**Background**

Carers of bedridden people change pads and wash patients several times a night. They need a toilet care nursing robot: a wheeled bedside host that sucks away urine and stool, washes with warm water and dries with warm air, all through one hose. The hose and the cup that the patient wears are developed separately. We expect to build 3,000 hosts a year.

**Goals**

- One night without refilling or emptying: two stool washes of 1.5 L, three urine washes of 0.65 L, and up to 2 L of excreta.
- Wash water at 35 °C from 15 °C tap water, at 1.5 L/min or more. It must never pass 45 °C, even if the controller fails.
- 13 kPa of suction, and free passage for solids of 33 mm.
- Vessels that a gloved carer lifts out from above, none over 12 kg when full.
- Deodorised exhaust air, with a filter that is changed without tools.
- A stop within the patient's reach that works without the controller.
- No more than 65 dB(A) at 1 m.

**Constraints**

- Closed, without hose and cord: at most 950 mm long, 400 mm wide and 700 mm high.
- At most 25 kg dry. One person rolls it, and it can be parked.
- 230 V, at most 2,200 W, IP24.
- It withstands 13 kPa of vacuum, a 100 N sideways pull at the hose's end fitting, 200 N upward at the rear handhold, and a person leaning on the top with 700 N.
- The hose holds a waste tube of 37.5 mm bore, an air tube 17 mm outside, two water tubes 6 mm outside and a four-core cable, in a sheath 63 mm outside.
- Works cost of at most 700 euros, with tooling spread over five years.

---

**What one night asks**

1. **Volumes.** The washes take 2 × 1.5 + 3 × 0.65 = 4.95 L, and with excreta the waste is 6.95 L. I choose about 7 L of clean water, since the first filling also charges a heating tank of about 1.2 L. The sewage bucket is 9 L.

2. **Power.** Heating 1.5 L/min by 20 K takes 2,090 W. With a 650 W suction motor that makes 2,740 W, so a flow heater fails the 2,200 W limit. Heating all 7 L takes over five minutes at 1,800 W and puts the heater in a removable vessel. I take a small tank with an 1,800 W element and never run heater and suction together. The pump gives 2 L/min in bursts of 10 s, or 0.33 L. Reheating one burst takes 0.33 × 4,186 × 20 / 1,800 = 15 s. A stool wash is thus five short rinses with pauses.

**Keeping sewage away from moving parts**

3. **Vacuum, not a waste pump.** A pump that passes 33 mm solids is soiled inside, and somebody must clean it. Here the fan evacuates the bucket and waste falls into it. Only air and droplets go on, through a separator whose float shuts the outlet when it fills. The narrowest waste bore is 33.2 mm, in the latch.

4. **Suction motor.** It is a bought bypass motor, direct drive: 0.18 N m at 22,000 rpm is 415 W at the shaft. Wet air runs down an outer channel of its housing. The windings stand inside a liner with their own dry air. Rubber mounts at both ends, foam and a closed two-part PP housing hold down the noise.

5. **Sewage bucket.** At 13 kPa each long wall carries 0.013 × 286 × 324 = 1,200 N. An unsupported 3 mm wall would see about 0.3 × 0.013 × 280² / 3² = 34 MPa, more than PP bears. A drop-in brace halves the span.

6. **Docking.** Hoses clamped to the bucket would need undoing each morning. Instead a twin-tube latch slides back 12 mm and the bucket lifts straight out. Silicone lip rings seal it at both ends. A reed switch sees it docked, and water runs only when that switch and the vacuum sensor agree.

**Arranging it beside a bed**

7. **Buckets side by side.** One behind the other, both lengthwise, would add at least the clean bucket's 270 mm to a length of about 830 mm and break the 950 mm limit. Side by side they fit a tub 272 mm wide. The electrics stand ahead of them, and the filter lies low at the front.

8. **Clean water by gravity.** The clean bucket stands cap down over the tank. A post lifts its valve by 7 mm, and the spout's end sets the water level, so no refill pump is needed. Set down full, the bucket lets go an estimated 0.14 L, and the tank has room for about 0.17 L before its stand pipe overflows through the floor.

9. **Wet and live sides.** An upright steel partition carries the boards and supply on its left, and the pump, UV unit, valves and dryer on its right. Mains leads and the 24 V loom cross in grommets. Mains and signal looms are tied on separate runs. The waste hose has a smooth bore and leaves both spigots straight.

**The joint that a carer makes in the dark**

10. **One coupling.** Five separate connectors invite mistakes. One collar draws waste, air and both water lines onto face O-rings, 2 mm cord in 1.5 mm grooves. A flat on the cable plug sets its angle. The 100 N pull acts 111.5 mm ahead of the port's seat: 11.2 N m, or about 120 N on a screw across the 94 mm between the outer two.

**Body, wheels and leaning people**

11. **Skin.** It measures about 1.3 m²: 10 kg in 1 mm steel, 4 kg in 3 mm ABS. Steel would push an estimated 20 kg host past 25 kg. ABS it is, V0 grade for the main shells round the electrics.

12. **Lid.** Its end ribs come down on ledges of the bucket bay's walls, and two catches bear on the deck inside its kerb. They take most of a leaning load off the hinge pins.

13. **Running gear.** Two 166 mm wheels run on a fixed 12 mm steel axle, each on two 6001 bearings. Even with the full host's 353 N and a leaning 700 N on one wheel, 24.5 mm outside the cheek, the 303 stainless sees 1,053 × 24.5 / 170 = 152 MPa, below its yield of about 200 MPa. Two bought 52 mm casters with brakes, rated at 35 kg each, carry the front.

**How 3,000 a year and 700 euros settle the processes**

- Shells, sewage bucket and ducts are injection moulded, which asks for draft, even walls and few slides. The clean bucket is blow moulded, because it is a closed can with a neck.
- One wheel arch shape serves both sides and saves a mould.
- The three steel plates are laser cut and bent, without press tools. The axle is turned from bar.
- Flat seals are die cut; lip rings and motor mounts are pressed in rubber.
- Motor, heater, pump, valves, UV unit, dryer, display, supply and casters are bought.

**Building from the floor up**

1. Join chassis and base tray; add casters, drain cock and filter bay.
2. Fit the motor housing and separator.
3. Screw the heating tank under the inner frame, then lower both onto the chassis.
4. Add the bay's end walls, then the partition with its units, boards and hoses.
5. Fit the display shell, the front with port and cradle, the rear cover and the remote.
6. Add arches, axle and wheels. Hook the side panels under the top shell and screw them, partly from inside the wells.
7. Hang the front cover, load the buckets, and pin the lid from the bucket bay.

For service, the filter draws out behind the front cover, where a tap also empties the separator. A cock under the floor drains the tank.

**Verdict on the brief**

- Size: met, about 830 × 360 × 606 mm, hose coupling included. The open lid reaches about 805 mm.
- Mass: met by estimate, about 20 kg; to be weighed.
- One night: met by estimate. Clean water is about 7 L, of which some 0.3 L stays in the bucket's feet; the washes and the tank's first filling take 6.15 L. That spares only about 0.55 L, so the blown bucket's fill is to be measured. Waste at the full sensor is 104 × 276 × 300 mm less brace and flutes, over 8 L.
- Vessel weight: met by estimate, about 10 kg for the full sewage bucket.
- Solids: met only as drawn, at 33.2 mm, with almost no margin. A PP moulding can vary by more than 0.2 mm, so the latch needs a wider bore.
- Suction, flow and noise: to be tested. Motor and pump are rated at 13 kPa and 2 L/min. With its pauses, washing averages only 0.33 L in 25 s, or 0.8 L/min: may the 1.5 L/min hold within each rinse alone? That is a question for the buyer.
- Water temperature: to be tested. A 43 °C bimetal cuts pump and valves without the controller; its tolerance and lag must fit into the 2 K below 45 °C. If a burst's cold refill mixes in, it cools the tank by 0.33 × 20 / 1.2 = 5.5 K, so set point and inlet flow must be worked out to hold 35 °C.
- Power: met. Heater, dryer and supply draw 8.65 A, about 1,990 W. IP24 is to be tested.
- Stop: to be tested. The remote's stop key reaches the patient on a 2 m cord, has its own core and drops suction, the dryer's element, pump and valves without the controller. The tank heater is not on that circuit and relies on its own thermostat. The host itself has no emergency button.
- Odour: filter change without tools met; carbon performance to be tested.
- Hose pull: missed for an empty host, which tips at a sideways pull of roughly 196 × 0.14 / 0.46 = 60 N, well before the coupling sees 100 N; the coupling's strength is to be tested. Fold-out feet abreast of the centre of gravity must reach 0.27 m to each side, for 196 × 0.27 / 0.46 = 115 N, with a switch that bars a start until they are out.
- Vacuum on the bucket and rear handhold: to be tested.
- Leaning: missed over a front corner, where one caster takes about 0.85 × 700 = 595 N, and some 60 N of the full host, against its rated 343 N. Casters rated at 80 kg, or 785 N, must replace them; if they stand taller, the rear must rise as much to keep the host level, and the side feet must reach further. Missed also at the rear edge, 0.19 m behind the axle: 700 × 0.19 = 133 N m tips an empty host, which holds only about 196 × 0.25 = 49 N m. Two fixed feet under that edge, just clear of the floor, must catch it. On the lid, to be tested; I estimate about 3.5 mm of sag at 700 N.
- Rolling and parking: to be tested. Only the casters have brakes.
- Hose fit: met by the cuff's 37.5 mm tail for the waste tube, its 17.3 and 6.3 mm sleeves for air and water tubes, its seat for the four-pole plug, and a mouth at least 63.2 mm wide for the 63 mm sheath.
- Cost: not costed. Shared arches, untooled plates and bought units serve it, but parts, labour and tooling over 15,000 hosts must be summed against the 700 euros before release.

Trade-offs that wait for the buyer's answer:

- Washing pauses while the tank reheats, as asked above.
- The drain cock hangs 23 mm above the floor, and small casters and the rear feet catch on sills: how high are those on its way?

One I don't accept: the front cover must be held open by hand, and can drop on the other hand at the filter. Its stays need a catch that holds it up.

I have yet to draw the side feet, rear feet, stronger casters, cover catch and wider latch bore, so the model that follows lacks them. I won't release it until all five are in.

design.py (build123d, millimetres) builds the pieces and their assembly, and ends with product, the parts list, where each made piece names the folder of its shop programs. Its other words: bodies: what moves as one, the first standing still; joins: how the copies of a body hold; joints: a tree, each at 0 in the pose drawn; stops: copies that meet at the end of a range; followers: pushed along until they touch; rolls: how it runs on the floor; springs: their two ends; order: each copy with the way it comes from, and how far; show: about six seconds of the product at work; along: threaded on before the wire is fixed; beside: lies by the product; in_place: wound, tied or threaded where it sits; limbs: a latch, tab or flap that bends as part of its piece; carries: the load of its use; yearly: how many are made in a year; spec: the ratings, loads, sizes and flows of such a product; aside: pushed off its place meanwhile; drives: what moves each axis; harnesses: wires and cables with their ends, holds and runs, cut to length. Part 1 of 5:

FILE: design.py
"""Toilet care nursing robot: the wheeled bedside host that sucks, washes and dries through one hose."""

import math

from build123d import *


UP, DOWN, RIGHT, LEFT, AFT, FORE = (0, 0, 1), (0, 0, -1), (1, 0, 0), (-1, 0, 0), (0, 1, 0), (0, -1, 0)
SIDES = (1, -1)
CUT, KEEP = Mode.SUBTRACT, Mode.INTERSECT

# Mouldings and their screws
WALL, THIN_WALL, SEAM = 3, 2.5, 0.6
DRAFT, DEEP_DRAFT = 1, 0.6
BOSS_D, PILOT_D, CLEAR_D, PILOT_DEPTH, LUG_DEPTH = 8.6, 3.1, 4.8, 11, 11.5
SMALL_BOSS_D, SMALL_PILOT_D, SMALL_CLEAR_D = 6.6, 2.3, 3.5
THREAD_PITCH, THREAD_H, THREAD_TURNS, THREAD_PLAY, FLANK = 4, 1, 1.5, 0.3, 1.36  # moulded threads
PIN_D, PIN_L, PIN_BORE, PIN_SEAT, SNAP_GAP = 4, 20, 4.25, 3.98, 3.4
BIG_TUBE, SMALL_TUBE, FITTING_L, FITTING_THREAD, TAP_DEPTH = 8, 6, 16, 6.5, 8.5  # PU tubes in push-in fittings, M8 x 1 and M6

# Body: the right half of the tunnel section, as the poles of four cubics from the crown down
FLOOR, BAND, SHOULDER, CROWN = 60, 124, 486, 602
HALF_WIDTH = 163
SECTION = [(0, CROWN), (84, CROWN), (148, 576), (158, SHOULDER), (163, 441), (HALF_WIDTH, 300), (HALF_WIDTH, BAND),
           (162, 85), (145, FLOOR), (110, FLOOR), (80, FLOOR), (40, FLOOR), (0, FLOOR)]
LID_FRONT, LID_REAR, LID_EDGE, REAR_SEAM, REAR_FACE, REAR_ROUND = 390, 716, 478, 760, 804, 46
LAP, LIP = 3, 1.4

# Front: x across, y up the sloping seam, z out of it
LEAN, SEAM_FOOT = 11, 66
FRONT = Pos(0, SEAM_FOOT, 0) * Rot(90 - LEAN, 0, 0)
COVER_DEPTH, COVER_ROUND = 65, 62
OVAL = [(0, 544), (54, 544), (96, 515), (103, 448), (108, 391), (110, 320), (107, 247), (104, 177), (67, 138), (0, 138)]
OVAL_GAP, DRUM_TOP, PANEL_FACE = 2, 42, 66
PANEL_BACK = PANEL_FACE - WALL
PORT_Y, SPEAKER_Y, REMOTE_Y, CRADLE_Y, CORD_Y = 440, 349, 277, 250, 201
COVER_PIN_X, COVER_PIN_Y, COVER_PIN_Z, COVER_SWING = 30, 601, 5, 45
COVER_PIN_L, JAW_PITCH = 30, 8.8
PAD_TOP, PAD_YS, MAGNET_X, MAGNET_D, MAGNET_T, MAGNET_RING = 30, (235, 345), 127, 10, 3, 3.4
STAY_X, STAY_R, STAY_W, STAY_T, STAY_SEAT, STAY_FOOT, STAY_SCREW_X = 108, 85, 11, 4, 36, 521.5, 8.5
STAY_SCREWS = [(s * STAY_X + t * STAY_SCREW_X, STAY_FOOT) for s in SIDES for t in SIDES]
PANEL_SCREWS = [(s * x, y) for s in SIDES for x, y in ((62, 175), (92, 340), (62, 508))]
SPEAKER_SCREWS = [(s * 32, SPEAKER_Y) for s in SIDES]
CRADLE_SCREWS = [(0, CRADLE_Y + s * 11) for s in SIDES]
SPEAKER_FIELD, SPEAKER_PITCH, SPEAKER_SEAT = 25, 4.2, 54
CRADLE_BACK, REMOTE_BACK = 93, 95.8
FLAP, FLAP_T, FLAP_Y = (24, 40, 1), 1, 510
REEL_Y, REEL_D, REEL_T, REEL_SEAT, REEL_HOLES = 283, 66, 24, DRUM_TOP - WALL - 8, [(s * 40, 0) for s in SIDES]  # the remote's cord reel
TAP_AT, TAP_TAIL, PIPE_THREAD, PIPE_PITCH, FULL_BORE = (121, 174), 14, 21, 1.814, 15  # the separator's tap, G1/2

# Hose port: passages as x, y, bore, outside, about the port's axis
PORT_D, PORT_THREAD, PORT_COIL, PORT_FOOT, PORT_LIP, CUFF_MOUTH = 81, 80, 100, 50, 109, 171
NIPPLE_END, PORT_FLANGE, PORT_WAIST = PORT_FOOT - 13, PORT_FOOT + 4.5, 74
WASTE_WAY, AIR_WAY, WIRE_WAY = (0, 11, 34, 42), (0, -23.5, 14.4, 21), (25.5, -7.5, 9, 14)
WATER_WAYS = [(s * 18.5, -21, 2.6, 9) for s in SIDES]
SEALED_WAYS, PORT_CORD, RING_GROOVE, RING_INSET = [WASTE_WAY, AIR_WAY, *WATER_WAYS], 2, 1.5, 5
WASTE_TAIL, AIR_SLEEVE, TAIL_L, AIR_NIPPLE_END, SMALL_SPIGOT = 37.5, (0, -22.5, 17), 14, PORT_FOOT - 30, 18
SOCKET_L, SOCKET_SEAT, KEY_FLAT, CONTACTS = 24, PORT_LIP - 5, 3.2, [(-1.9, -1.3), (1.9, -1.3), (-1.2, 1.3), (1.2, 1.3)]  # the cup's connector
PORT_SCREWS = [(50 * math.cos(math.radians(a)), 50 * math.sin(math.radians(a))) for a in (90, 200, 340)]

# Top
HUMP_Y, HUMP_TOP, WINDOW, BEZEL = 286, 606, (155, 90), (192, 120, 34)
GLASS_TOP = HUMP_TOP - WALL - 1
DISPLAY_SEAT = GLASS_TOP - 7
DISPLAY_SCREWS = [(s * 90, HUMP_Y + t * 18) for s in SIDES for t in SIDES]
LID_PIN_X, LID_PIN_Z, LID_SWING = -146, 502, 100
LID_STOP_R, LID_STOP_ANGLE, LID_PIN_DEPTH = 35, 60, 10
LID_PINS = [(LID_PIN_X + r * math.cos(math.radians(LID_STOP_ANGLE)), LID_PIN_Z + r * math.sin(math.radians(LID_STOP_ANGLE))) for r in (0, LID_STOP_R)]
GRIP_Y, GRIP_Z, GRIP_SIZE = 552, 521, (120, 34)
LID_RIB, LID_FOOT_X, LID_FOOT_YS, LID_GUSSET_XS, LID_GUSSET_Z = 20, 152.2, (470, 636), (-104, -116), 541
LEDGE_L, LEDGES = 7, [(-88, 22), (110, 128)]  # on the end walls, under the lid's ribs

# Rear
HAND_Z, SWITCH_X, CORD_X, SWITCH_Z, SWITCH_FLOOR = 488, 34, -26, 154, REAR_FACE - 22
LAMP_Z, LAMP_SEAT, LAMP_SCREW_X = 566, 782, 22
WALL_SEAT = 782
WALL_SCREWS = [(s * x, z) for s in SIDES for x, z in ((45, 548), (116, 494))]

# Running gear
AXLE_Y, WHEEL_R, AXLE_D, HUB_X = 618, 83, 12, 144
BEARING_D, BEARING_W, SPACER_L, RIM_R = 28, 8, 11, 78
CLIP_X = HUB_X + 2 * BEARING_W + SPACER_L + 0.3
CLIP_GROOVE_D, CLIP_GROOVE_W, AXLE_HALF = 9, 1.2, 176
AXLE_FIT, AXLE_CHAMFER, JOURNAL_X, SPACER_TUBE = 11.97, 0.8, HUB_X - 2, (16, 13)
WELL_R, ARCH_FOOT, ARCH_X, ARCH_SEAM = 88, 64, 179, 114.4
CASTER_X, CASTER_Y, CASTER_R, TRAIL, CASTER_HOLES = 105, 114, 26, 17, 16
CASTER_PLATE, CASTER_PLATE_T, CLINCH_HOLE, CASTER_YAW = 42, 2, 5.4, {1: -5, -1: 9}
CASTER_SCREWS = [(s * CASTER_X + a * CASTER_HOLES, CASTER_Y + b * CASTER_HOLES) for s in SIDES for a in SIDES for b in SIDES]
ARCH_SCREWS = [(s * 42, 108) for s in SIDES]
POCKET_X, POCKET_YS, POCKET_TOP = 144, (168, 362), BAND + LAP
BASE_RIBS = (141, 275, 325, 395, 470, 540, 640, 715)
VENT_SLOT, VENT_PITCH, AIR_INLET = 4, 7, (40, 435)

# Steel chassis, partition and bracket
SHEET, BEND_R = 2, 2
CHASSIS_TOP, CHASSIS_HALF, CHASSIS_FRONT, CHASSIS_REAR = 71, 126, 85, 732
CHASSIS_SEAT = CHASSIS_TOP - SHEET
CHEEK_X, CHEEK_HALF, CHEEK_TOP = HUB_X - SPACER_L, 55, 116
BASE_SCREWS = [(s * 100, y) for s in SIDES for y in (165, 440, 670)]
PARTITION_X, PARTITION_FRONT, PARTITION_REAR, PARTITION_TOP, FLANGE = -44, 176, 366, 535, 20
PARTITION_TAB, PARTITION_NOSE = 490, [(PARTITION_FRONT, 140), (105, 140), (PARTITION_FRONT, 505)]
PARTITION_SCREWS = [(PARTITION_X - 11, y) for y in (186, 230, 356)]
PARTITION_STAY = (PARTITION_X + 13, 515)
BOARD_Y, CONTROL_Z, MAINS_Z, BOARD_SIZE, BOARD_T, STANDOFF = 272, 468, 352, (140, 90), 1.6, 8
BOARD_CORNER, FUSE_AT, BOARD_HOLES = 3, (57, 5.75), [(s * 65, t * 40) for s in SIDES for t in SIDES]
SUPPLY_Y, SUPPLY_Z, SUPPLY_HOLES = 285, 243, [(-27.5, 0), (27.5, 0)]
UV_Y, UV_Z, UV_HOLES = 285, 234, [(s * 56, -s * 28) for s in SIDES]
VALVE_Y, VALVE_Z, VALVE_PITCH, VALVE_HOLES = 136, 200, 16, [(s * 14, s * 28) for s in SIDES]
DRYER_Y, DRYER_Z, DRYER_HOLES = 282, 378, [(s * 47, 33) for s in SIDES]
WIRE_HOLES = {"dryer": (350, 411), "element": (354, 350), "water": (208, 274)}
COOLING_Z, COOLING_D = 120, 40
GROMMET_D, TIE_H = 16, 5
PUMP_Y, PUMP_Z, PUMP_HOLES = 296, 303, [(s * 62, 0) for s in SIDES]
IONIZER_AT, EMITTER_X, IONIZER_HOLES = (-12, 160), 10, [(s * 21, 0) for s in SIDES]
DRYER_OUTLET, DRYER_EARTH, FLAP_VALVE_L = (-38, 14, 19), (190, 352), 26
TANK_COCK, CHASSIS_EARTHS, PARTITION_EARTHS = (-113, 205), [(-30, 385), (-60, 705)], [(352, 222), (196, 100)]

# Frame with the bucket wells
DECK, DECK_FRONT, DECK_REAR, WELL_Y, WELL_SIZE = 470, 370, 736, 553, (272, 327)
DECK_HALF, DOCK_L, TUB_WALL = 155, 14, 3.5
SEWAGE_FLOOR, CLEAN_FLOOR = 130, 240
WELL_DROP, WELL_FALL, WELL_DRAIN, DRAIN_END, BUNG_D = 4, 1, (66, 699), FLOOR - 3, 16  # the sewage well's floor falls aft to its drain
DIVIDER_X, DIVIDER_H, SCUPPER, CLEAN_RISE = -4.3, 170, 12, 8
FRAME_LEGS = [(x, y) for x in (110, -116) for y in (414, 692)]
LEG_MOUTHS = [(x, y, (SEWAGE_FLOOR - WELL_DROP if x > 0 else CLEAN_FLOOR) + 2) for x, y in FRAME_LEGS]
WELL_SCREWS, KERB, GUTTER, DRIP_X, DRIP_Z = [(y, 457) for y in (411, WELL_Y, 695)], 5, 3, 150, 481.7
STRIP_W, STRIP_T, STRIP_GAP = 3, 1.6, 1.2  # sponge strips that close the bucket bay
DOCK_FACE, REAR_WALL_FACE = LID_FRONT - 0.5, LID_REAR + 0.5
DOCK_FEET, REAR_WALL_FEET = ([(x, DECK + 12) for x in xs] for xs in ((132, -90, 15), (-70, -35, 35, 70)))

# Sewage bucket, 9 L
SEWAGE_X, SEWAGE_SIZE, SEWAGE_H, RIM_OUT, BUMPER, BRACE_T = 66, (114, 286), 324, 6, 158.5, 10
GASKET, SPONGE, SQUEEZED = 2, 2.4, 1.6  # solid silicone gives a fifth, sponge a third
SEWAGE_LID_Z = SEWAGE_FLOOR + SEWAGE_H + SQUEEZED
DOME_H, NECK_H, NECK_Y, NECK_D, NECK_COIL = 22, 37, -83, 100, 28
HEAD_Z, CAP_FOOT = SEWAGE_LID_Z + NECK_H + SQUEEZED, DOME_H - NECK_H - SQUEEZED
DUCT_Z, LEG_Y, LEG_FRONT, HEAD_MOUTH, LATCH_TRAVEL, LATCH_NOSE = 534, 12, -1.5, -20, 12, 10.5
DUCTS = [(-17, 34, 41), (23, 22, 30)]  # waste and air: x from the bucket's middle, bore, outside
LATCH_L = WELL_Y + NECK_Y + HEAD_MOUTH - DOCK_FACE
LATCH_TAIL, LATCH_NECK, NECK_STEP = 10, 6.5, 2
LIP_RING_L, LIP_OUT, LIP_END, RING_FOOT_L, RING_FOOT_H = 5, 0.85, 0.7, 1.8, 0.6  # lip rings on the necks at its ends
LATCH_SEALS = [(LATCH_NECK - LATCH_NOSE, FORE), (LATCH_L + LATCH_TAIL - LATCH_NECK, AFT)]
CATCH_X, CATCH_Y, CATCH_Z, TONGUE = 6, 39, 27, 2.8
FORK_Y, FORK_HALF, FORK_H = 3, 5.7, CATCH_Z + 2  # the fork that guides the tongue
REED_D, REED_L, REED_DROP, KEY_MAGNET, KEY_Y = 6, 20, 25, (5, 2), 0.4  # the switch that sees the latch docked
HANDLE_Y, HANDLE_Z, HANDLE_HALF, HANDLE_LEG, HANDLE_PIN_L = -2, DOME_H + 5, 57.5, 9.5, 16
BUCKLE_Y, BEAD = 78, 1

# Clean bucket, 7 L, and the heating tank under it
CLEAN_X, CLEAN_SIZE, CLEAN_H, CLEAN_NECK, CLEAN_COIL, VALVE_LIFT = -68, (118, 270), 302, 76, 4, 7
FLUTE_W, FLUTE_L, FLUTE_DEPTH, FLUTE_R, FLUTE_FLANK, FLUTE_BLEND = 36, 160, 9, 13, 25, 5
TANK_SIZE, TANK_H, HEATER_DROP, HEATER_THREAD, HEATER_PAD = (96, 200), 88, 53, 42, 6
TANK_OUTLETS, OUTLET_DROP, ELBOW_H, ELBOW_L = [(32, -72), (0, -72)], TANK_H + 11, 13, 20  # to the pump, and the drain
PROBE_AT, GUARD_AT, PROBE_D, ELEMENT_DIP, STRAINER_RISE = (-31, -70), (32, -46), 12, 9, 40
OVERFLOW_AT, OVERFLOW_D, OVERFLOW_DROP, OVERFLOW_SPIGOT = (32, 45), 14, 3, 16
STEM_D, PLUNGER_FOOT, SPRING_FOOT, POPPET_T = 6, -17, -15, 5
CLEAN_WALL, TANK_NOSE, SPRING_D, SPRING_WIRE, SPRING_L = 2.5, 113, 8, 0.6, 8
WELL_UNDERSIDE = CLEAN_FLOOR - THIN_WALL
TANK_TOP = WELL_UNDERSIDE - SQUEEZED
OVERFLOW_TUBE = (OVERFLOW_D + 3, OVERFLOW_D - 1, TANK_TOP - TANK_H - FLOOR + 2)
TANK_FLANGE, TANK_MOUTH, TANK_COVER, COVER_SKIRT, UPSTAND, UPSTAND_BORE = (
    (TANK_SIZE[0] + w, TANK_SIZE[1] + l, r) for w, l, r in ((29, 32, 14), (6, 6, 17), (5, 5, 16.5), (1.4, 1.4, 14.7), (0.4, 0.4, 14.2), (-4, -4, 12)))
TANK_SCREWS, TANK_END_SCREWS = ([(s * x, t * y) for s in SIDES for t in SIDES] for x, y in ((57, 55), (25, 109.5)))

# Level sensors in the tub's front wall: x, z, and how far they reach in to stand 3 off their bucket
SENSOR_D, SENSOR_L, SENSOR_HOLE = 18, 50, 18.5
SENSORS = [(CLEAN_X - 10, CLEAN_FLOOR + CLEAN_RISE + 48, 23.5), (40, SEWAGE_FLOOR + 303, 17.5)]

# Suction
MOTOR_AT, POT_R, POT_H, HOOD_H, MOTOR_LIFT, MOTOR_H = (42, 240), 75, 85, 45, 8, 116
LINER_R, POT_SEAL, POT_GAP, FOOT_R, POT_SPRUE = 60.5, 3, 2, 24, (42, 0)
HOOD_Z = POT_H + POT_GAP
FAN_FLOOR = HOOD_Z - MOTOR_LIFT
POT_SCREWS = [(s * 31.5, t * 31.5) for s in SIDES for t in SIDES]
HOOD_SCREWS = [(s * 58, t * 58) for s in SIDES for t in SIDES]
SEPARATOR_AT, SEPARATOR_SIZE, SEPARATOR_H, SEPARATOR_PORT = (SEWAGE_X, 315, 340), (112, 60), 70, DUCTS[1][0]
SEPARATOR_SCREWS, GASKET_STOP = [(s * 56, t * 31) for s in SIDES for t in SIDES], 7.6
SEPARATOR_R, SEPARATOR_RIM, SEPARATOR_RIM_T, SEPARATOR_RIM_H, GASKET_W, GASKET_EAR = 27, 1.5, 2, 16, 4, 13
SUMP_AT, SUMP_FALL, VACUUM_AT, VACUUM_D, VACUUM_SEAT, FULL_AT, PROBE_SEAT = (26, 0), 7, (-3, -19), 6, 8, (-1, 19), 7
SUMP_Z = THIN_WALL - SEPARATOR_H - SUMP_FALL
BRACKET_Y, BRACKET_HALF, BRACKET_TOE, BRACKET_TIP = 360, 64, 382, 275
BRACKET_WINDOW = (SEPARATOR_SIZE[0] + 0.8, SEPARATOR_SIZE[1] + 0.8, 27.4)
SEPARATOR_LID_Z = SEPARATOR_AT[2] + THIN_WALL + SQUEEZED
BRACKET_SCREWS = [(SEWAGE_X + s * 40, BRACKET_Y + 13) for s in SIDES]
WASTE_SPIGOT, AIR_SPIGOT, SPIGOT_L, HOSE_WALL = 39, 26, 22, 2.5
EXHAUST_D, EXHAUST_L, EXHAUST_BEAD, SLEEVE_L, FLOAT_D, COOLING_L = 30, 106, 2, 14, 30, 31

# Flat seals and pad: outside, bore
CAP_SEAL, VALVE_CAP_SEAL, VALVE_SEAL = (NECK_D - 2.6, NECK_D - 8.8), (CLEAN_NECK + 1.5, CLEAN_NECK - 10), (36, 4)
HEATER_SEAL, NOISE_PAD = (HEATER_THREAD + 7, HEATER_THREAD), (2 * LINER_R - 7, 2 * FOOT_R + 15, 8)

# Deodorizer
BOX_HALF, BOX_FRONT, BOX_REAR, BOX_FLOOR, BOX_TOP, EXHAUST_Z, VENT_X = 106, 58, 138, 76, 124, 101, 0
BOX_COLLAR, PLENUM, CARBON_T, BOX_STEP, BOX_STEP_AT = 9, 8, 30, (30, 20, 20), (-85, 116)
BOX_PULL, BOX_PULL_Y = (36, 16), 31.4
CHAMBER_XS, CHAMBER_Y = (-18, 20, 64), 121  # outlet and inlet chambers
BAY_HALF, BAY_REAR, BAY_TOP, BAY_BOSS = BOX_HALF + 1, 150, BOX_TOP + 4, 8
BAY_SCREWS = [(s * x, y) for s in SIDES for x, y in ((116.5, 114), (76, 160))]
FLUE_AT, FLUE_SIZE, FLUE_SEAL, FLUE_SEAL_T = (-17, 160), (62, 13, 2), ((36, 38, 5), (25, 25, 3)), 4.5
BOX_SCREWS = [(90, 122), (86, 72), (-32, 96), (-90, 80)]

# Remote: x across, y toward its cord, z out of its back
REMOTE = [(0, 65), (14, 65), (21, 63), (22, 52), (24, 20), (24, -20), (22, -50), (21, -62), (14, -65), (0, -65)]
REMOTE_T, REMOTE_SPLIT, REMOTE_WALL, REMOTE_BOARD_Z, DIAL_Y = 20, 8, 2, 11.9, 27
REMOTE_BOARD, REMOTE_SCREWS = (39, 120, 9), [(0, 49), (0, -55)]
ROCKER_XS, ROCKER_Y, LEVEL_Y = (-14, 0, 14), -14, 1.5
ROUND_KEYS = [(-9, -39, 11), (9, -39, 11), (10, 54, 8), (0, DIAL_Y, 13)]
DIAL_ANGLES = [90 + 72 * k for k in range(5)]
LAMP_HOLES = [(x + 2.8 * k, LEVEL_Y) for x in ROCKER_XS for k in (-1, 0, 1)] + [(-12, 54)]


# ---- Work planes, sketches and plain features


def at(x=0, y=0, z=0, way=UP):
    """A work plane that faces the given way; its x is the product's x, or y on a side face."""
    return Plane((x, y, z), x_dir=(0, 1, 0) if way[0] else (1, 0, 0), z_dir=way)


def on_front(x, y, z, way=UP):
    return Plane(FRONT * at(x, y, z, way).location)


def disc(d, plane=Plane.XY):
    return Face(Wire.make_circle(d / 2, plane))


def oblong(w, h, r, plane=Plane.XY):
    with BuildSketch(mode=Mode.PRIVATE) as sketch:
        RectangleRounded(w, h, r) if r else Rectangle(w, h)
    return plane * sketch.face()


def outline(points, plane=Plane.XY):
    """A polygon of (x, y) or (x, y, corner radius)."""
    area = sum(a[0] * b[1] - a[1] * b[0] for a, b in zip(points, points[1:] + points[:1]))
    face = Face(Wire.make_polygon([p[:2] for p in (points if area > 0 else points[::-1])]))
    for x, y, r in (p for p in points if len(p) == 3):
        face = face.fillet_2d(r, [face.vertices().sort_by_distance((x, y, 0))[0]])
    return plane * face


def half_section(points):
    """The (radius, z) outline of a round piece."""
    return outline(points, Plane.XZ)


def turned(points, plane=Plane.XY):
    return plane * Solid.revolve(half_section(points), 360, Axis.Z)


def rod(d, h, plane=Plane.XY):
    return Solid.make_cylinder(d / 2, h, plane)


def post(d, h, plane=Plane.XY, draft=DEEP_DRAFT):
    """A round boss or core pin that narrows from its plane."""
    return Solid.make_cone(d / 2, d / 2 - slope(h, draft), h, plane)


def countersink(plane):
    return turned([(0, 0), (1.6, 0), (1.6, 1), (3.1, THIN_WALL), (0, THIN_WALL)], plane)


def tapped(d, plane):
    """The hole for a push-in fitting: its thread, and the drill's run beyond."""
    return turned([(0, 0), (d / 2, 0), (d / 2, TAP_DEPTH), (d / 2 - 0.5, TAP_DEPTH), (d / 2 - 0.5, TAP_DEPTH + 2), (0, TAP_DEPTH + 2 + 0.3 * (d - 1))], plane)


def coil(d, z, male, y=0):
    """The rib of a moulded thread of that major diameter; it starts on +x at height z."""
    root, way = (d / 2 - THREAD_H, 1) if male else (d / 2 + THREAD_PLAY, -1)
    foot, crest = root - 0.6 * way, root + THREAD_H * way
    tooth = half_section([(foot, z - 1.25), (crest - 0.06 * way, z - 0.5), (crest, z), (crest - 0.06 * way, z + 0.5), (foot, z + 1.25)])
    return Pos(0, y) * Solid.sweep(tooth, Wire([Edge.make_helix(THREAD_PITCH, THREAD_PITCH * THREAD_TURNS, root, (0, 0, z))]), is_frenet=True)


def slope(h, draft=DEEP_DRAFT):
    return h * math.tan(math.radians(draft))


def block(x0, x1, y0, y1, z0, z1):
    return Solid.make_box(abs(x1 - x0), abs(y1 - y0), abs(z1 - z0), Plane((min(x0, x1), min(y0, y1), min(z0, z1))))


def wedge(plane, near, far, length):
    """A rib from the rectangle near (x0, x1, y0, y1) on its plane to the rectangle far."""
    x0, x1, y0, y1 = near
    frame = Plane(plane.from_local_coords((x0, y1, 0)), x_dir=plane.x_dir, z_dir=-plane.y_dir)
    return Solid.make_wedge(x1 - x0, length, y1 - y0, far[0] - x0, y1 - far[3], far[1] - x0, y1 - far[2], frame)


def rib(w, h, length, plane, draft=DEEP_DRAFT):
    """A rib that is w by h at its free edge and thickens toward its root."""
    g = slope(length, draft)
    return wedge(plane, (-w / 2, w / 2, -h / 2, h / 2), (-w / 2 - g, w / 2 + g, -h / 2 - g, h / 2 + g), length)


def shifted(points, by):
    """An open polygon moved sideways, to the right of its run."""
    normals = [Vector(b[1] - a[1], a[0] - b[0]).normalized() for a, b in zip(points, points[1:])]
    mitres = [(m + n) / (1 + m.dot(n)) for m, n in zip(normals[:1] + normals, normals + normals[-1:])]
    return [(p[0] + by * m.X, p[1] + by * m.Y) for p, m in zip(points, mitres)]


def bent(path, plane):
    """The section of sheet steel bent along a middle line."""
    turns = [(b[0] - a[0]) * (c[1] - b[1]) - (b[1] - a[1]) * (c[0] - b[0]) for a, b, c in zip(path, path[1:], path[2:])]
    faces = []
    for side in SIDES:
        line = shifted(path, side * SHEET / 2)
        faces.append([line[0], *((*p, BEND_R + SHEET * (t * side > 0)) for p, t in zip(line[1:], turns)), line[-1]])
    return outline(faces[0] + faces[1][::-1], plane)


def ring(half, degree=3):
    """The spans of a closed outline from the poles of its right half."""
    poles = half + [(-x, y, z) for x, y, z in half[-2::-1]]
    return [poles[k:k + degree + 1] for k in range(0, len(poles) - 1, degree)]


def sculpt(*bands):
    """A solid lofted through bands of rings: two rings give a straight band, more are the poles of a curved one."""
    faces = [Face.make_bezier_surface([list(span) for span in spans]) for band in bands for spans in zip(*band)]
    faces += [Face(Wire([Edge.make_bezier(*span) for span in end])) for end in (bands[0][0], bands[-1][-1])]
    return Solid(Shell(faces))


def ruled(rings):
    return sculpt(*zip(rings, rings[1:]))


def stepped(poles, steps):
    """A solid along z through one outline at each (inset, z)."""
    return ruled([ring([(x, y, z) for x, y in shifted(poles, inset)]) for inset, z in steps])


def shrunk(inset, by, top=0):
    """The body's section drawn in all round, and further at its top."""
    low, high = FLOOR + inset, CROWN - inset
    return [(x * (1 - by / (HALF_WIDTH - inset)), low + by + (z - low) * (1 - (2 * by + top) / (high - low))) for x, z in shifted(SECTION, inset)]


def section(y, inset=0, by=0):
    return ring([(x, y, z) for x, z in shrunk(inset, by)])


def front_section(z, inset=0, by=0):
    lean = math.radians(LEAN)
    return ring([(x, y / math.cos(lean), z) for x, y in shrunk(inset, by, z * math.sin(lean))])


# ---- The skin: solid bodies that the shells are cut from


def tunnel(inset=0, y0=0, y1=REAR_FACE):
    return ruled([section(y0, inset), section(y1, inset)])


def nose(inset=0):
    start, depth, edge = SEAM - inset / 2, COVER_DEPTH - inset, COVER_ROUND - inset
    return sculpt([front_section(z, inset, by) for z, by in ((start, 0), (0.42 * depth, 1.2), (depth, 0.44 * edge), (depth, edge))])


def tail(inset=0):
    face, edge = REAR_FACE - inset, REAR_ROUND - inset
    rings = [section(y, inset, by) for y, by in ((LID_REAR - 2 - inset, 0), (REAR_SEAM - 2, 0.5), (face - 19, 0.9), (face, 0.48 * edge), (face, edge))]
    return sculpt(rings[:2], rings[1:])


def hump(inset=0):
    def loop(quarter):
        poles = [(x and x - 0.7 * inset, y and y - 0.5 * inset, z - inset) for x, y, z in quarter]
        return ring([(x, HUMP_Y - y, z) for x, y, z in poles] + [(x, HUMP_Y + y, z) for x, y, z in poles[-2::-1]], 4)

    def level(a, b, z):
        return loop([(0, b, z), (0.55 * a, b, z), (0.98 * a, 0.98 * b, z), (a, 0.55 * b, z), (a, 0, z)])

    foot = loop([(0, 112, 599), (70, 112, 599), (138, 112, 592), (154, 60, 504), (154, 0, 504)])
    brow = level(106, 71, HUMP_TOP - 1)
    return sculpt([level(140, 100, 494), foot], [foot, brow], [brow, level(104, 68, HUMP_TOP), level(101, 65, HUMP_TOP)])


def lug(seat, toward):
    """A screw boss on a gusseted tab that runs along the mould's pull to the shell's wall."""
    square = Vector(*(round(v) for v in seat.z_dir))
    tip = Plane(seat.origin + seat.z_dir * LUG_DEPTH - Vector(toward) * 7, x_dir=square, z_dir=toward)
    return [post(BOSS_D, LUG_DEPTH, Plane(seat.origin + seat.z_dir * LUG_DEPTH, z_dir=-seat.z_dir)),
            rib(2.4, 14, 70, tip), wedge(tip.offset(1), (0, 2, -0.7, 0.7), (0, 16, -1.4, 1.4), 68)]


def pilots(seats):
    return [post(PILOT_D, PILOT_DEPTH, seat) for seat in seats]


def behind_bulkhead(x, y):
    return at(*on_front(x, y, -WALL - 1).origin, AFT)


# Seats of the shell screws; each faces the way its screw goes in
BASE_FRONT_LUGS = [behind_bulkhead(s * 136, 98) for s in SIDES]
BASE_REAR_LUGS = [at(s * 134, REAR_SEAM, 97, FORE) for s in SIDES]
TOP_FRONT_LUGS = [behind_bulkhead(s * 104, 562) for s in SIDES]
TOP_REAR_LUGS = [at(x, DOCK_FACE - WALL, z, FORE) for x, z in ((-90, 545), (120, 528))]
SIDE_FRONT_LUGS = {s: [behind_bulkhead(s * 148, y) for y in (170, 290, 420)] for s in SIDES}
SIDE_FOOT_LUGS = {s: [at(s * POCKET_X, y, POCKET_TOP) for y in POCKET_YS] for s in SIDES}
SIDE_TOP_LUGS = {s: [at(s * (WELL_SIZE[0] / 2 - 0.1), y, z, (s, 0, 0)) for y, z in WELL_SCREWS] for s in SIDES}
DOCK_LUGS = [at(x, DOCK_FACE - WALL, z, FORE) for x, z in DOCK_FEET]
REAR_WALL_LUGS = [at(x, REAR_WALL_FACE + WALL, z, AFT) for x, z in REAR_WALL_FEET]


# ---- Shells


def make_base():
    """Grey tray under the chassis, open at both ends."""
    lugs = BASE_FRONT_LUGS + BASE_REAR_LUGS
    pockets = [(s * POCKET_X, y) for s in SIDES for y in POCKET_YS]
    outlets = [(*FLUE_AT, 66, 26, 3), (*MOTOR_AT, 46, 46, 3)]
    grilles = [(*FLUE_AT, 9, 22), (*MOTOR_AT, 6, 42), (*AIR_INLET, 11, 50)]  # cleaned air out, cooling air out, fresh air in
    with BuildPart() as room:
        add(ruled([section(y, WALL) for y in (40, *BASE_RIBS, REAR_FACE)]))
        add([part for seat in lugs for part in lug(seat, DOWN)], mode=CUT)
        add([post(16.5, POCKET_TOP - 55, at(x, y, 55)) for x, y in pockets], mode=CUT)
        add([post(17, CHASSIS_SEAT - FLOOR, at(x, y, FLOOR), 3) for x, y in BASE_SCREWS], mode=CUT)
        add([post(11, CHASSIS_SEAT - FLOOR, at(x, y, FLOOR), 2) for x, y in CASTER_SCREWS], mode=CUT)
        add([rib(310, 1.6, 7, at(0, y, CHASSIS_SEAT - 0.5, DOWN), 2) for y in BASE_RIBS], mode=CUT)
        for x, y, w, h, r in outlets:  # collars up to the chassis
            extrude(oblong(w + 4, h + 4, r + 2, at(x, y, FLOOR)), CHASSIS_SEAT - FLOOR, taper=2, mode=CUT)
            extrude(oblong(w, h, r, at(x, y, FLOOR + WALL)), CHASSIS_SEAT - FLOOR - WALL, taper=-2)
    with BuildPart() as base:
        add(tunnel(0, 0, REAR_SEAM))
        add(room.part, mode=CUT)
        add([rod(10, 2.5, at(x, y, FLOOR)) for x, y in CASTER_SCREWS if abs(x) > CASTER_X])
        split(bisect_by=at(z=BAND + LAP), keep=Keep.BOTTOM)
        split(bisect_by=Plane(FRONT), keep=Keep.BOTTOM)
        for s in SIDES:
            add(block(s * (HALF_WIDTH - 1.6), s * 200, 0, REAR_FACE, BAND - 0.3, 200), mode=CUT)
            add(block(s * (CHEEK_X - 6), s * 200, AXLE_Y - WELL_R - 4.5, AXLE_Y + WELL_R + 4.5, 0, 200), mode=CUT)
        add([post(11.5, POCKET_TOP - WALL - 55, at(x, y, 55)) for x, y in pockets], mode=CUT)
        add([post(11.5, CHASSIS_SEAT - WALL - FLOOR, at(x, y, FLOOR), 3) for x, y in BASE_SCREWS], mode=CUT)
        add([rod(CLEAR_D, WALL, at(x, y, POCKET_TOP, DOWN)) for x, y in pockets], mode=CUT)
        add([post(CLEAR_D + 0.4, 12, at(x, y, CHASSIS_SEAT, DOWN)) for x, y in BASE_SCREWS + CASTER_SCREWS], mode=CUT)
        add(pilots(lugs) + [post(d, 7, at(*p, FLOOR + 6, DOWN), 3) for p, d in ((TANK_COCK, 26), (WELL_DRAIN, BUNG_D + 7))], mode=CUT)
        add(post(OVERFLOW_D + 7, 5, at(CLEAN_X + OVERFLOW_AT[0], WELL_Y + OVERFLOW_AT[1], FLOOR + 4, DOWN), 3), mode=CUT)
        extrude([oblong(VENT_SLOT, length, 1.9, at(x + VENT_PITCH * (k - (count - 1) / 2), y, FLOOR + 4, DOWN)) for x, y, count, length in grilles for k in range(count)],
                5, taper=3, mode=CUT)
    return base.part


def side_panel(top_edge):
    """White flank with its hidden lugs and ribs, and a tongue that rises inside the top shell; drawn for the right side."""
    lugs = SIDE_FRONT_LUGS[1] + SIDE_FOOT_LUGS[1]
    tongue = [(LID_FRONT - 4.5, SHOULDER - SEAM), (LID_FRONT - 4.5, SHOULDER + SEAM + LAP), (10, SHOULDER + SEAM + LAP)]
    with BuildPart() as room:
        add(tunnel(WALL, -5))
        add([part for seat in lugs for part in lug(seat, RIGHT)], mode=CUT)
        add([post(BOSS_D + 0.4, 24, Plane(seat.offset(24).origin, z_dir=LEFT)) for seat in SIDE_TOP_LUGS[1]], mode=CUT)
        add([rib(1.4, 235, 16, at(152, y, 315, RIGHT)) for y in (230, 380, 520, 735)], mode=CUT)
    with BuildPart() as rebate:
        add(block(0, 200, 0, LID_FRONT, SHOULDER - SEAM, SHOULDER + 10))
        add(tunnel(LIP + 0.25, -5), mode=CUT)
    with BuildPart() as panel:
        add(tunnel(0, 0, REAR_SEAM))
        add(room.part, mode=CUT)
        extrude(outline([(10, BAND - 10), (REAR_FACE, BAND - 10), *top_edge, *tongue], at(130, way=RIGHT)), 60, mode=KEEP)
        add(rebate.part, mode=CUT)
        split(bisect_by=Plane(FRONT), keep=Keep.BOTTOM)
        add([block(152, 200, 0, REAR_FACE, 0, BAND + 0.1), block(152, HALF_WIDTH - 1.4, 0, REAR_FACE, 0, BAND + LAP + 0.4)], mode=CUT)
        add(rod(2 * ARCH_SEAM, 50, at(140, AXLE_Y, WHEEL_R, RIGHT)), mode=CUT)  # it comes off past the wheel arch
        add(pilots(lugs) + [post(PILOT_D + 0.1, 20.5, seat) for seat in SIDE_TOP_LUGS[1]], mode=CUT)
    return panel.part


def make_right_panel():
    top, low = SHOULDER - SEAM, LID_EDGE
    return side_panel([(REAR_FACE, top), (LID_REAR, top), (LID_REAR, low, 7), (LID_FRONT, low, 7), (LID_FRONT, top)])


def make_left_panel():
    """Under the lid's hinged edge a drip lip leads water over the deck's kerb into the wells"""
    with BuildPart() as panel:
        add([side_panel([(REAR_FACE, SHOULDER - SEAM)]), rib(LID_REAR - LID_FRONT - 0.6, 1.4, 6.4, at(DRIP_X, WELL_Y, DRIP_Z, RIGHT), 3)])
        mirror(about=Plane.YZ, mode=Mode.REPLACE)
    return panel.part


def wheel_well(grow=0, x=CHEEK_X + WALL):
    """The room that a rear wheel runs in, open below."""
    r = WELL_R + 0.6 + grow
    return Solid.extrude_taper(oblong(2 * r, 400, r - 0.01, at(195, 0, WHEEL_R + r - 200, LEFT)), (x - 195, 0, 0), DEEP_DRAFT)


def make_wheel_arch():
    """Flared grey fender with the back wall of its wheel well; the same on both sides."""
    axis = at(0, 0, WHEEL_R, RIGHT).rotated((-90, 0, 0))

    def flare(inset):
        with BuildPart() as body:
            with BuildSketch(Plane(axis.origin, x_dir=axis.x_dir, z_dir=-axis.y_dir)):
                with BuildLine():
                    rim = Bezier((94 - inset / 2, ARCH_X - inset), (110 - inset / 2, ARCH_X - 11 - inset), (127 - inset, ARCH_X - 23 - inset / 2), (134 - inset, CHEEK_X - 8))
                    Polyline(rim @ 1, (0, CHEEK_X - 8), (0, ARCH_X - inset), rim @ 0)
                make_face()
            revolve(axis=Axis(axis.origin, RIGHT))
            extrude(outline([(120, ARCH_FOOT + inset - 1), (ARCH_X + 1 - inset, ARCH_FOOT + inset + 1, 18 - inset), (ARCH_X + 1 - inset, 250), (120, 250)], at(0, 150, 0, FORE)), 300, mode=KEEP)
        return body.part

    with BuildPart() as room:
        add([flare(THIN_WALL), tunnel(-0.3, -160, 160), block(100, CHEEK_X, -155, 155, 0, 300)])
        add(wheel_well(2.8, CHEEK_X), mode=CUT)
    with BuildPart() as arch:
        add(flare(0))
        add(room.part, mode=CUT)
        add(wheel_well(), mode=CUT)
        add([rod(d, WALL, at(CHEEK_X, y, z, RIGHT)) for d, y, z in [(19, 0, WHEEL_R)] + [(CLEAR_D, *p) for p in ARCH_SCREWS]], mode=CUT)
    return arch.part


def make_top_shell():
    """The crown in front of the lid, with the display's hump and its dished bezel."""
    lugs = TOP_FRONT_LUGS + TOP_REAR_LUGS
    with BuildPart() as room:
        add([tunnel(WALL, -5), hump(WALL)])
        add([part for seat in lugs for part in lug(seat, UP)], mode=CUT)
        add([post(SMALL_BOSS_D, 10, at(x, y, DISPLAY_SEAT + 10, DOWN)) for x, y in DISPLAY_SCREWS], mode=CUT)
    with BuildPart() as rebate:  # laps over the side panels' tongues
        add(block(-200, 200, 0, 420, SHOULDER + 0.2, SHOULDER + SEAM + LAP + 1))
        add(tunnel(LIP, -5), mode=KEEP)
    with BuildPart() as shell:
        add([tunnel(0, 0, 420), hump()])
        add(room.part, mode=CUT)
        add(block(-200, 200, 10, LID_FRONT, SHOULDER + SEAM, 700), mode=KEEP)
        add(rebate.part, mode=CUT)
        split(bisect_by=Plane(FRONT), keep=Keep.BOTTOM)
        extrude(oblong(*WINDOW, 1, at(0, HUMP_Y, HUMP_TOP, DOWN)), WALL + 1, mode=CUT)
        extrude(oblong(WINDOW[0] + 7, WINDOW[1] + 7, 5, at(0, HUMP_Y, HUMP_TOP, DOWN)), 2.2, taper=60, mode=CUT)
        loft([oblong(BEZEL[0] - 2 * inset, BEZEL[1] - 2 * inset, BEZEL[2] - inset, at(0, HUMP_Y, HUMP_TOP - depth)) for inset, depth in ((0, 0), (8, 1))], mode=CUT)
        add(pilots(lugs) + [post(SMALL_PILOT_D, 8.6, at(x, y, DISPLAY_SEAT)) for x, y in DISPLAY_SCREWS], mode=CUT)
    return shell.part


def grip_slot(grow=0, x=128):
    w, h = GRIP_SIZE[0] + 2 * grow, GRIP_SIZE[1] + 2 * grow
    return Solid.extrude_taper(oblong(w, h, h / 2 - 0.5, at(170, GRIP_Y, GRIP_Z, LEFT)), (x - 170, 0, 0), 2)


def lid_eyes(y, length):
    """The pivot hole of the lid's arms, and the curved slot whose end meets the stop pin."""
    with BuildSketch(at(LID_PIN_X, y, LID_PIN_Z, FORE)) as eyes:
        Circle(PIN_BORE / 2)
        SlotArc(Edge.make_circle(LID_STOP_R, start_angle=LID_STOP_ANGLE - LID_SWING + 0.5, end_angle=LID_STOP_ANGLE + 3), PIN_D + 0.6)
    return [Solid.extrude(face, (0, length, 0)) for face in eyes.sketch.faces()]


def make_lid():
    """Arched lid over the buckets, with a rib and a gusseted quadrant arm at each end. Leant on, its ribs bear on the end walls' ledges,
    and the two catches at its free edge on the deck, inside the kerb."""
    y0, y1 = LID_FRONT + SEAM, LID_REAR - SEAM
    rim = [(-5, WALL), (0.8, WALL), (2.05, LID_RIB), (4.35, LID_RIB), (5.6, WALL)]
    with BuildPart() as arms:
        add([rib(200, 3.2, 125, at(LID_PIN_X, y, DECK)) for y in (y0 + 3.2, y1 - 3.2)])
        extrude(outline([(-25, -13), (-4, -13), (22, -31, 6), (34, -31, 8), (45, -8, 20), (47, 90), (-25, 90)], at(LID_PIN_X, REAR_FACE, LID_PIN_Z, FORE)), REAR_FACE, mode=KEEP)
        add([wedge(at(x, y, LID_GUSSET_Z), (-0.7, 0.7, -1, 1), (-1.1, 1.1, min(-1, reach), max(1, reach)), 36) for x in LID_GUSSET_XS for y, reach in ((y0 + 3.2, 18), (y1 - 3.2, -18))])
        add([rib(20, 2, 70, at(LID_FOOT_X + 3, y, DECK + 0.3)) for y in LID_FOOT_YS])
        add(rib(20, REAR_FACE, LID_EDGE - DECK, at(LID_FOOT_X + 10, WELL_Y, LID_EDGE, DOWN), 3), mode=CUT)
        add(tunnel(WALL - 1), mode=KEEP)
    with BuildPart() as room:
        add(ruled([section(y0 + d, inset) for d, inset in rim] + [section(y1 - d, inset) for d, inset in rim[::-1]]))
    with BuildPart() as lid:
        add(tunnel(0, y0 - 2, y1 + 2))
        add(room.part, mode=CUT)
        extrude(outline([(y0, 700), (y0, LID_EDGE, 7), (y1, LID_EDGE, 7), (y1, 700)], at(-200, way=RIGHT)), 400, mode=KEEP)
        add(block(-200, 0, 0, REAR_FACE, 0, SHOULDER + 2), mode=CUT)
        add(arms.solids())
        add([grip_slot(), *lid_eyes(0, REAR_FACE)], mode=CUT)
        extrude(oblong(7, 18, 3.4, at(150, LID_REAR - 36, LID_EDGE, RIGHT)), 30, mode=CUT)
    return lid.part


def make_lid_grip():
    """Dark finger cup, bonded into the lid from inside."""
    with BuildPart() as flange:
        add(grip_slot(6))
        add(tunnel(WALL + 0.1), mode=KEEP)
        add(tunnel(WALL + 2), mode=CUT)
    with BuildPart() as lip:
        extrude(oblong(GRIP_SIZE[0] - 2, GRIP_SIZE[1] - 2, GRIP_SIZE[1] / 2 - 1.5, at(170, GRIP_Y, GRIP_Z, LEFT)), 40)
        add(tunnel(0.3), mode=KEEP)
        add(tunnel(WALL + 0.8), mode=CUT)
    with BuildPart() as grip:
        add(grip_slot(-0.15))
        add(tunnel(WALL + 1.2), mode=KEEP)
        add([flange.part, lip.part])
        add(grip_slot(-2, 130), mode=CUT)
    return grip.part


def lens_slot(grow=0, draft=DRAFT):
    """The curved slot of the status light."""
    with BuildSketch(at(0, REAR_FACE + 2, 0, FORE)) as slot:
        SlotArc(Edge.make_three_point_arc((-66, 580), (0, 587), (66, 580)), 16 + 2 * grow)
    return Solid.extrude_taper(slot.sketch.face(), (0, -42, 0), draft)


def make_rear_cover():
    """Rear end with the hand recess, the switch recess and the rebated slot of the status light."""
    hand, switch = at(0, REAR_FACE + 1, HAND_Z, FORE), at(0, REAR_FACE + 1, SWITCH_Z, FORE)
    sunk = REAR_FACE + 1 - SWITCH_FLOOR
    with BuildPart() as room:
        add(tail(WALL))
        extrude(oblong(176, 92, 43, hand), 42, taper=6, mode=CUT)
        extrude(oblong(130, 68, 13, switch), sunk + WALL, taper=4, mode=CUT)
        add([post(BOSS_D + 0.4, REAR_FACE - WALL_SEAT, at(x, REAR_FACE, z, FORE)) for x, z in WALL_SCREWS], mode=CUT)
        add([post(SMALL_BOSS_D + 0.4, REAR_FACE - LAMP_SEAT, at(s * LAMP_SCREW_X, REAR_FACE, LAMP_Z, FORE)) for s in SIDES], mode=CUT)
        add([post(17, 45, seat.offset(-45)) for seat in BASE_REAR_LUGS], mode=CUT)
    with BuildPart() as cover:
        add(tail())
        add(room.part, mode=CUT)
        add([block(-200, 200, 600, REAR_SEAM, 0, SHOULDER + SEAM), block(-200, 200, 600, LID_REAR, 0, 700)], mode=CUT)
        extrude(oblong(170, 86, 40, hand), 39, taper=6, mode=CUT)
        extrude(oblong(124, 62, 10, switch), sunk, taper=4, mode=CUT)
        extrude(oblong(138, 22, 10, at(0, REAR_FACE - 39, HAND_Z, AFT)), 26, taper=4)  # grip bar
        extrude(oblong(133, 17, 7.5, at(0, REAR_FACE - 42, HAND_Z, AFT)), 26, taper=4, mode=CUT)
        extrude(oblong(22.2, 30.2, 0, at(SWITCH_X, SWITCH_FLOOR, SWITCH_Z, FORE)), WALL, mode=CUT)
        extrude(disc(16.3, at(CORD_X, SWITCH_FLOOR, SWITCH_Z, FORE)), WALL, mode=CUT)
        add([lens_slot(), lens_slot(2) - tail(0.7)], mode=CUT)
        add([post(PILOT_D, 18, at(x, WALL_SEAT, z, AFT)) for x, z in WALL_SCREWS], mode=CUT)
        add([post(SMALL_PILOT_D, 16, at(s * LAMP_SCREW_X, LAMP_SEAT, LAMP_Z, AFT)) for s in SIDES], mode=CUT)
        add([post(12, 45 - WALL, seat.offset(-45)) for seat in BASE_REAR_LUGS] + [rod(CLEAR_D, WALL, seat.offset(-WALL)) for seat in BASE_REAR_LUGS], mode=CUT)
    return cover.part


def make_status_lens():
    with BuildPart() as lens:
        add(lens_slot(-0.15))
        add(tail(), mode=KEEP)
        add([lens_slot(-2.3, -DRAFT) & tail(2), rib(96, 30, 20, at(0, LAMP_SEAT + 3, LAMP_Z + 5.5, FORE), 2)], mode=CUT)
        split(bisect_by=at(y=LAMP_SEAT - 4, way=AFT))
    return lens.part


def hinge_relief():
    """Keeps the front cover's rim clear of the crown, so that the stays take the load of the open cover."""
    return block(-200, 200, COVER_PIN_Y - 60, COVER_PIN_Y + 150, -150, 0).rotate(Axis((0, COVER_PIN_Y, COVER_PIN_Z), RIGHT), COVER_SWING + 5)

def make_front_cover():
    """Ring-shaped cover that swings up round the oval panel."""
    seat = PAD_TOP + MAGNET_RING
    with BuildPart() as room:
        add(nose(WALL))
        add(stepped(OVAL, [(-2.2, COVER_DEPTH - 11), (-2.4, COVER_DEPTH - 6.5), (-6.5, COVER_DEPTH - 1)]), mode=CUT)
        for dx, width in (*((k * JAW_PITCH, 3.6) for k in (-1, 0, 1)), *((s * (COVER_PIN_L / 2 + 1.3), 1.4) for s in SIDES)):  # three jaws to a pin, and a rib at each of its ends
            add([rib(width, 24, 56, at(s * COVER_PIN_X + dx, COVER_PIN_Y + 6, 1.6)) for s in SIDES], mode=CUT)
        add([post(BOSS_D + 0.4, COVER_DEPTH - STAY_SEAT, at(x, y, COVER_DEPTH, DOWN)) for x, y in STAY_SCREWS], mode=CUT)
        add([post(MAGNET_D + 4.5, COVER_DEPTH - seat, at(s * MAGNET_X, PAD_YS[0], COVER_DEPTH, DOWN)) for s in SIDES], mode=CUT)
        add([rib(70, 1.3, 19, at(s * 148, y, COVER_DEPTH - 20)) for s in SIDES for y in (270, 310, 350, 390)], mode=CUT)
    with BuildPart() as cover:
        add(nose())
        add(room.part, mode=CUT)
        add(stepped(OVAL, [(0.15, COVER_DEPTH - 13), (0, COVER_DEPTH - 4), (-4.5, COVER_DEPTH + 1)]), mode=CUT)
        add([hinge_relief(), block(-200, 200, COVER_PIN_Y - 1, 700, -5, 1.6)], mode=CUT)
        for s in SIDES:
            add(rod(PIN_D, 26, at(s * COVER_PIN_X - 13, COVER_PIN_Y, COVER_PIN_Z, RIGHT)), mode=CUT)
            add(rib(26, SNAP_GAP, 5, at(s * COVER_PIN_X, COVER_PIN_Y, COVER_PIN_Z - 1, DOWN), 10), mode=CUT)
            add(rib(26, 1.4, 11, at(s * COVER_PIN_X, COVER_PIN_Y - 0.6, COVER_PIN_Z + 11, DOWN), DRAFT), mode=CUT)  # lets the jaws spring
            add(turned([(0, 0), (5.1, 0), (5.05, MAGNET_T), (4.4, MAGNET_T), (4, 30), (0, 30)], at(s * MAGNET_X, PAD_YS[0], seat)) & nose(WALL), mode=CUT)
        add([post(PILOT_D, 25, at(x, y, STAY_SEAT)) & nose(WALL) for x, y in STAY_SCREWS], mode=CUT)
    return cover.part


def make_cover_stay():
    """Arc about the front cover's hinge, the x axis; its hook meets the back of the bulkhead when the cover is open"""
    side, top, foot = at(-STAY_T / 2, way=RIGHT), STAY_SEAT - COVER_PIN_Z, STAY_FOOT - COVER_PIN_Y
    catch, outer = -COVER_PIN_Z - WALL, STAY_R + STAY_W / 2
    with BuildPart() as stay:
        extrude(disc(2 * outer, side), STAY_T)
        add(block(-STAY_T / 2, STAY_T / 2, -outer - 5.5, -STAY_R, catch - 9, catch).rotate(Axis.X, COVER_SWING))
        extrude(disc(2 * (outer - STAY_W), side), STAY_T, mode=CUT)
        add([block(-5, 5, -200, 200, -200, catch - 9).rotate(Axis.X, COVER_SWING), block(-5, 5, -200, 200, top - 1, 200)], mode=CUT)
        for s in SIDES:
            add(wedge(at(0, foot, top - STAY_T / 2, (s, 0, 0)), (-8, 8, -2.07, 2.07), (-7, 7, -1.95, 1.95), STAY_SCREW_X + 4.5))
            notch = [(s * x, foot + t * y) for x, y, t in ((STAY_SCREW_X - 2.3, 2.1, 1), (15, 2.3, 1), (15, 2.3, -1), (STAY_SCREW_X - 2.3, 2.1, -1))]
            extrude(outline(notch, at(z=top - 5)), 6, mode=CUT)
    return stay.part


def make_bulkhead():
    """Ribbed wall behind the front cover, with the drum that carries the oval panel and the deodorizer's opening."""
    seats = BASE_FRONT_LUGS + TOP_FRONT_LUGS + SIDE_FRONT_LUGS[1] + SIDE_FRONT_LUGS[-1]
    with BuildPart() as wall:
        add(ruled([front_section(z, WALL + 1.2) for z in (-WALL, 0)]))
        add(stepped(OVAL, [(OVAL_GAP - 0.4, -1), (OVAL_GAP + 0.2, DRUM_TOP)]))
        for y in PAD_YS:
            extrude(oblong(276, 56, 3, at(0, y, 0)), PAD_TOP, taper=2)
            add([wedge(at(0, y + dy, 0), (-145, 145, -1.2, 1.2), (-110, 110, -0.7, 0.7), DRUM_TOP - 1) for dy in (-34, 34)])
        add(stepped(OVAL, [(OVAL_GAP + WALL - 0.5, -WALL - 1), (OVAL_GAP + WALL + 0.2, DRUM_TOP - WALL)]), mode=CUT)
        for y in PAD_YS:
            extrude(oblong(270, 50, 2, at(0, y, -WALL)), PAD_TOP, taper=2, mode=CUT)
        add(block(-BOX_HALF - 1, BOX_HALF + 1, 0, BOX_TOP + 6, -10, 10), mode=CUT)
        for s in SIDES:
            add(turned([(5.05, 0), (7, 0), (6.9, MAGNET_RING), (5.1, MAGNET_RING)], at(s * MAGNET_X, PAD_YS[0], PAD_TOP)))
            for dx in (-4.2, 4.2):  # hinge forks with their gussets, and ribs beside the stay's slot
                add(rib(3.8, 9, COVER_PIN_Z + 5, at(s * COVER_PIN_X + dx, COVER_PIN_Y - 1.2, COVER_PIN_Z + 4, DOWN)))
                add(wedge(at(s * COVER_PIN_X + dx, OVAL[0][1] - 6.5, -1), (-1.1, 1.1, 0, 59), (-0.7, 0.7, 0, 6), DRUM_TOP - 1))
                add(rib(1.8, 88, 11, at(s * STAY_X + dx, STAY_FOOT - 15, -WALL - 10)))
            add(block(s * (STAY_X - 3), s * (STAY_X + 3), STAY_FOOT - 11.5, STAY_FOOT + 24.5, -WALL, 0), mode=CUT)
        add(rod(PIN_BORE, 100, at(-50, COVER_PIN_Y, COVER_PIN_Z, RIGHT)), mode=CUT)
        for w, h, r, y in ((120, 120, 55, PORT_Y), (84, 56, 20, SPEAKER_Y - 3), (56, 64, 12, CORD_Y + 14)):
            extrude(oblong(w, h, r, at(0, y, DRUM_TOP, DOWN)), WALL, mode=CUT)
        add([rod(CLEAR_D, WALL, at(x, y, DRUM_TOP, DOWN)) for x, y in PANEL_SCREWS] + [rod(PIPE_THREAD + 0.5, WALL, at(*TAP_AT, 0, DOWN))], mode=CUT)
        for x, y in around((0, REEL_Y), REEL_HOLES):
            add(post(BOSS_D, DRUM_TOP - WALL - REEL_SEAT, at(x, y, DRUM_TOP - WALL, DOWN)))
            add(post(PILOT_D, DRUM_TOP - WALL - REEL_SEAT + 0.8, at(x, y, REEL_SEAT)), mode=CUT)
        for seat in (Plane(FRONT.inverse() * seat.location) for seat in seats):  # level seats in the sloping wall
            x, y, _ = seat.offset(-WALL / 2).origin
            add(rod(12, 4, at(x, y, -2, DOWN)).split(seat, Keep.BOTTOM))
            add([rod(9.4, 4, at(x, y, 1, DOWN)).split(seat.offset(-WALL), Keep.BOTTOM), rod(CLEAR_D + 0.4, 8, at(x, y, 1, DOWN))], mode=CUT)
    return wall.part


def make_bulkhead_seal():
    """Sponge strip round the bulkhead's edge, from band to band over the crown"""
    with BuildPart() as strip:
        add(ruled([front_section(z, WALL - 0.4) for z in (-WALL, 0)]))
        add([ruled([front_section(z, WALL + 1.2) for z in (-WALL - 1, 1)]), block(-200, 200, 0, BAND + 10, -10, 10)], mode=CUT)
    return strip.part


def make_oval_panel():
    """Face with the port, the speaker holes, the remote's cradle, and the service flap's recess with its nail notch."""
    span = range(-7, 8)
    holes = [(SPEAKER_PITCH * (i + j % 2 / 2), SPEAKER_PITCH * j * math.sqrt(3) / 2) for i in span for j in span]
    bosses = [(x, y, DRUM_TOP, BOSS_D, PILOT_D) for x, y in PANEL_SCREWS]
    bosses += [(x, PORT_Y + y, PORT_FLANGE, BOSS_D, PILOT_D) for x, y in PORT_SCREWS]
    bosses += [(x, y, SPEAKER_SEAT, SMALL_BOSS_D, SMALL_PILOT_D) for x, y in SPEAKER_SCREWS]
    with BuildPart() as panel:
        add(stepped(OVAL, [(OVAL_GAP - 0.3, DRUM_TOP), (OVAL_GAP + 0.1, PANEL_FACE - 1.5), (OVAL_GAP + 1.6, PANEL_FACE)]))
        add(stepped(OVAL, [(OVAL_GAP + 2.3, DRUM_TOP - 1), (OVAL_GAP + 2.7, PANEL_BACK)]), mode=CUT)
        extrude(oblong(FLAP[0] + 5, FLAP[1] + 5, 3, at(0, FLAP_Y, PANEL_BACK, DOWN)), FLAP_T, taper=45)
        add([post(d, PANEL_BACK - z, at(x, y, PANEL_BACK, DOWN)) for x, y, z, d, _ in bosses])
        add(turned([(48.9, PANEL_BACK), (49.1, PORT_FLANGE), (50.9, PORT_FLANGE), (51.1, PANEL_BACK)], at(0, PORT_Y)))
        add([post(d, PANEL_BACK + 0.8 - z, at(x, y, z)) for x, y, z, _, d in bosses], mode=CUT)
        through = [(x, SPEAKER_Y + y, 2.4) for x, y in holes if math.hypot(x, y) < SPEAKER_FIELD]
        through += [(0, PORT_Y, PORT_D + 1), (0, CORD_Y, 7)] + [(x, y, CLEAR_D) for x, y in CRADLE_SCREWS]
        add([rod(d, WALL, at(x, y, PANEL_BACK)) for x, y, d in through], mode=CUT)
        extrude(oblong(FLAP[0] + SEAM, FLAP[1] + SEAM, FLAP[2], at(0, FLAP_Y, PANEL_FACE, DOWN)), FLAP_T, taper=2, mode=CUT)
        add(post(14, FLAP_T + 0.5, at(0, FLAP_Y + FLAP[1] / 2 - 3, PANEL_FACE, DOWN), 30), mode=CUT)
    return panel.part


def make_service_flap():
    """Flush flap, bonded along its lower edge; the data socket behind it is left off"""
    with BuildPart() as flap:
        extrude(oblong(*FLAP), FLAP_T)
    return flap.part


# ---- Hose coupling


def key_flat(z0, z1, x=0, y=0, flat=KEY_FLAT):
    """The flat that clocks the cup's socket and plug in their seats."""
    return wedge(at(x, y, z0), (-3.8, 3.8, flat, 5.5), (-3.8, 3.8, flat + slope(z1 - z0), 5.5), z1 - z0)
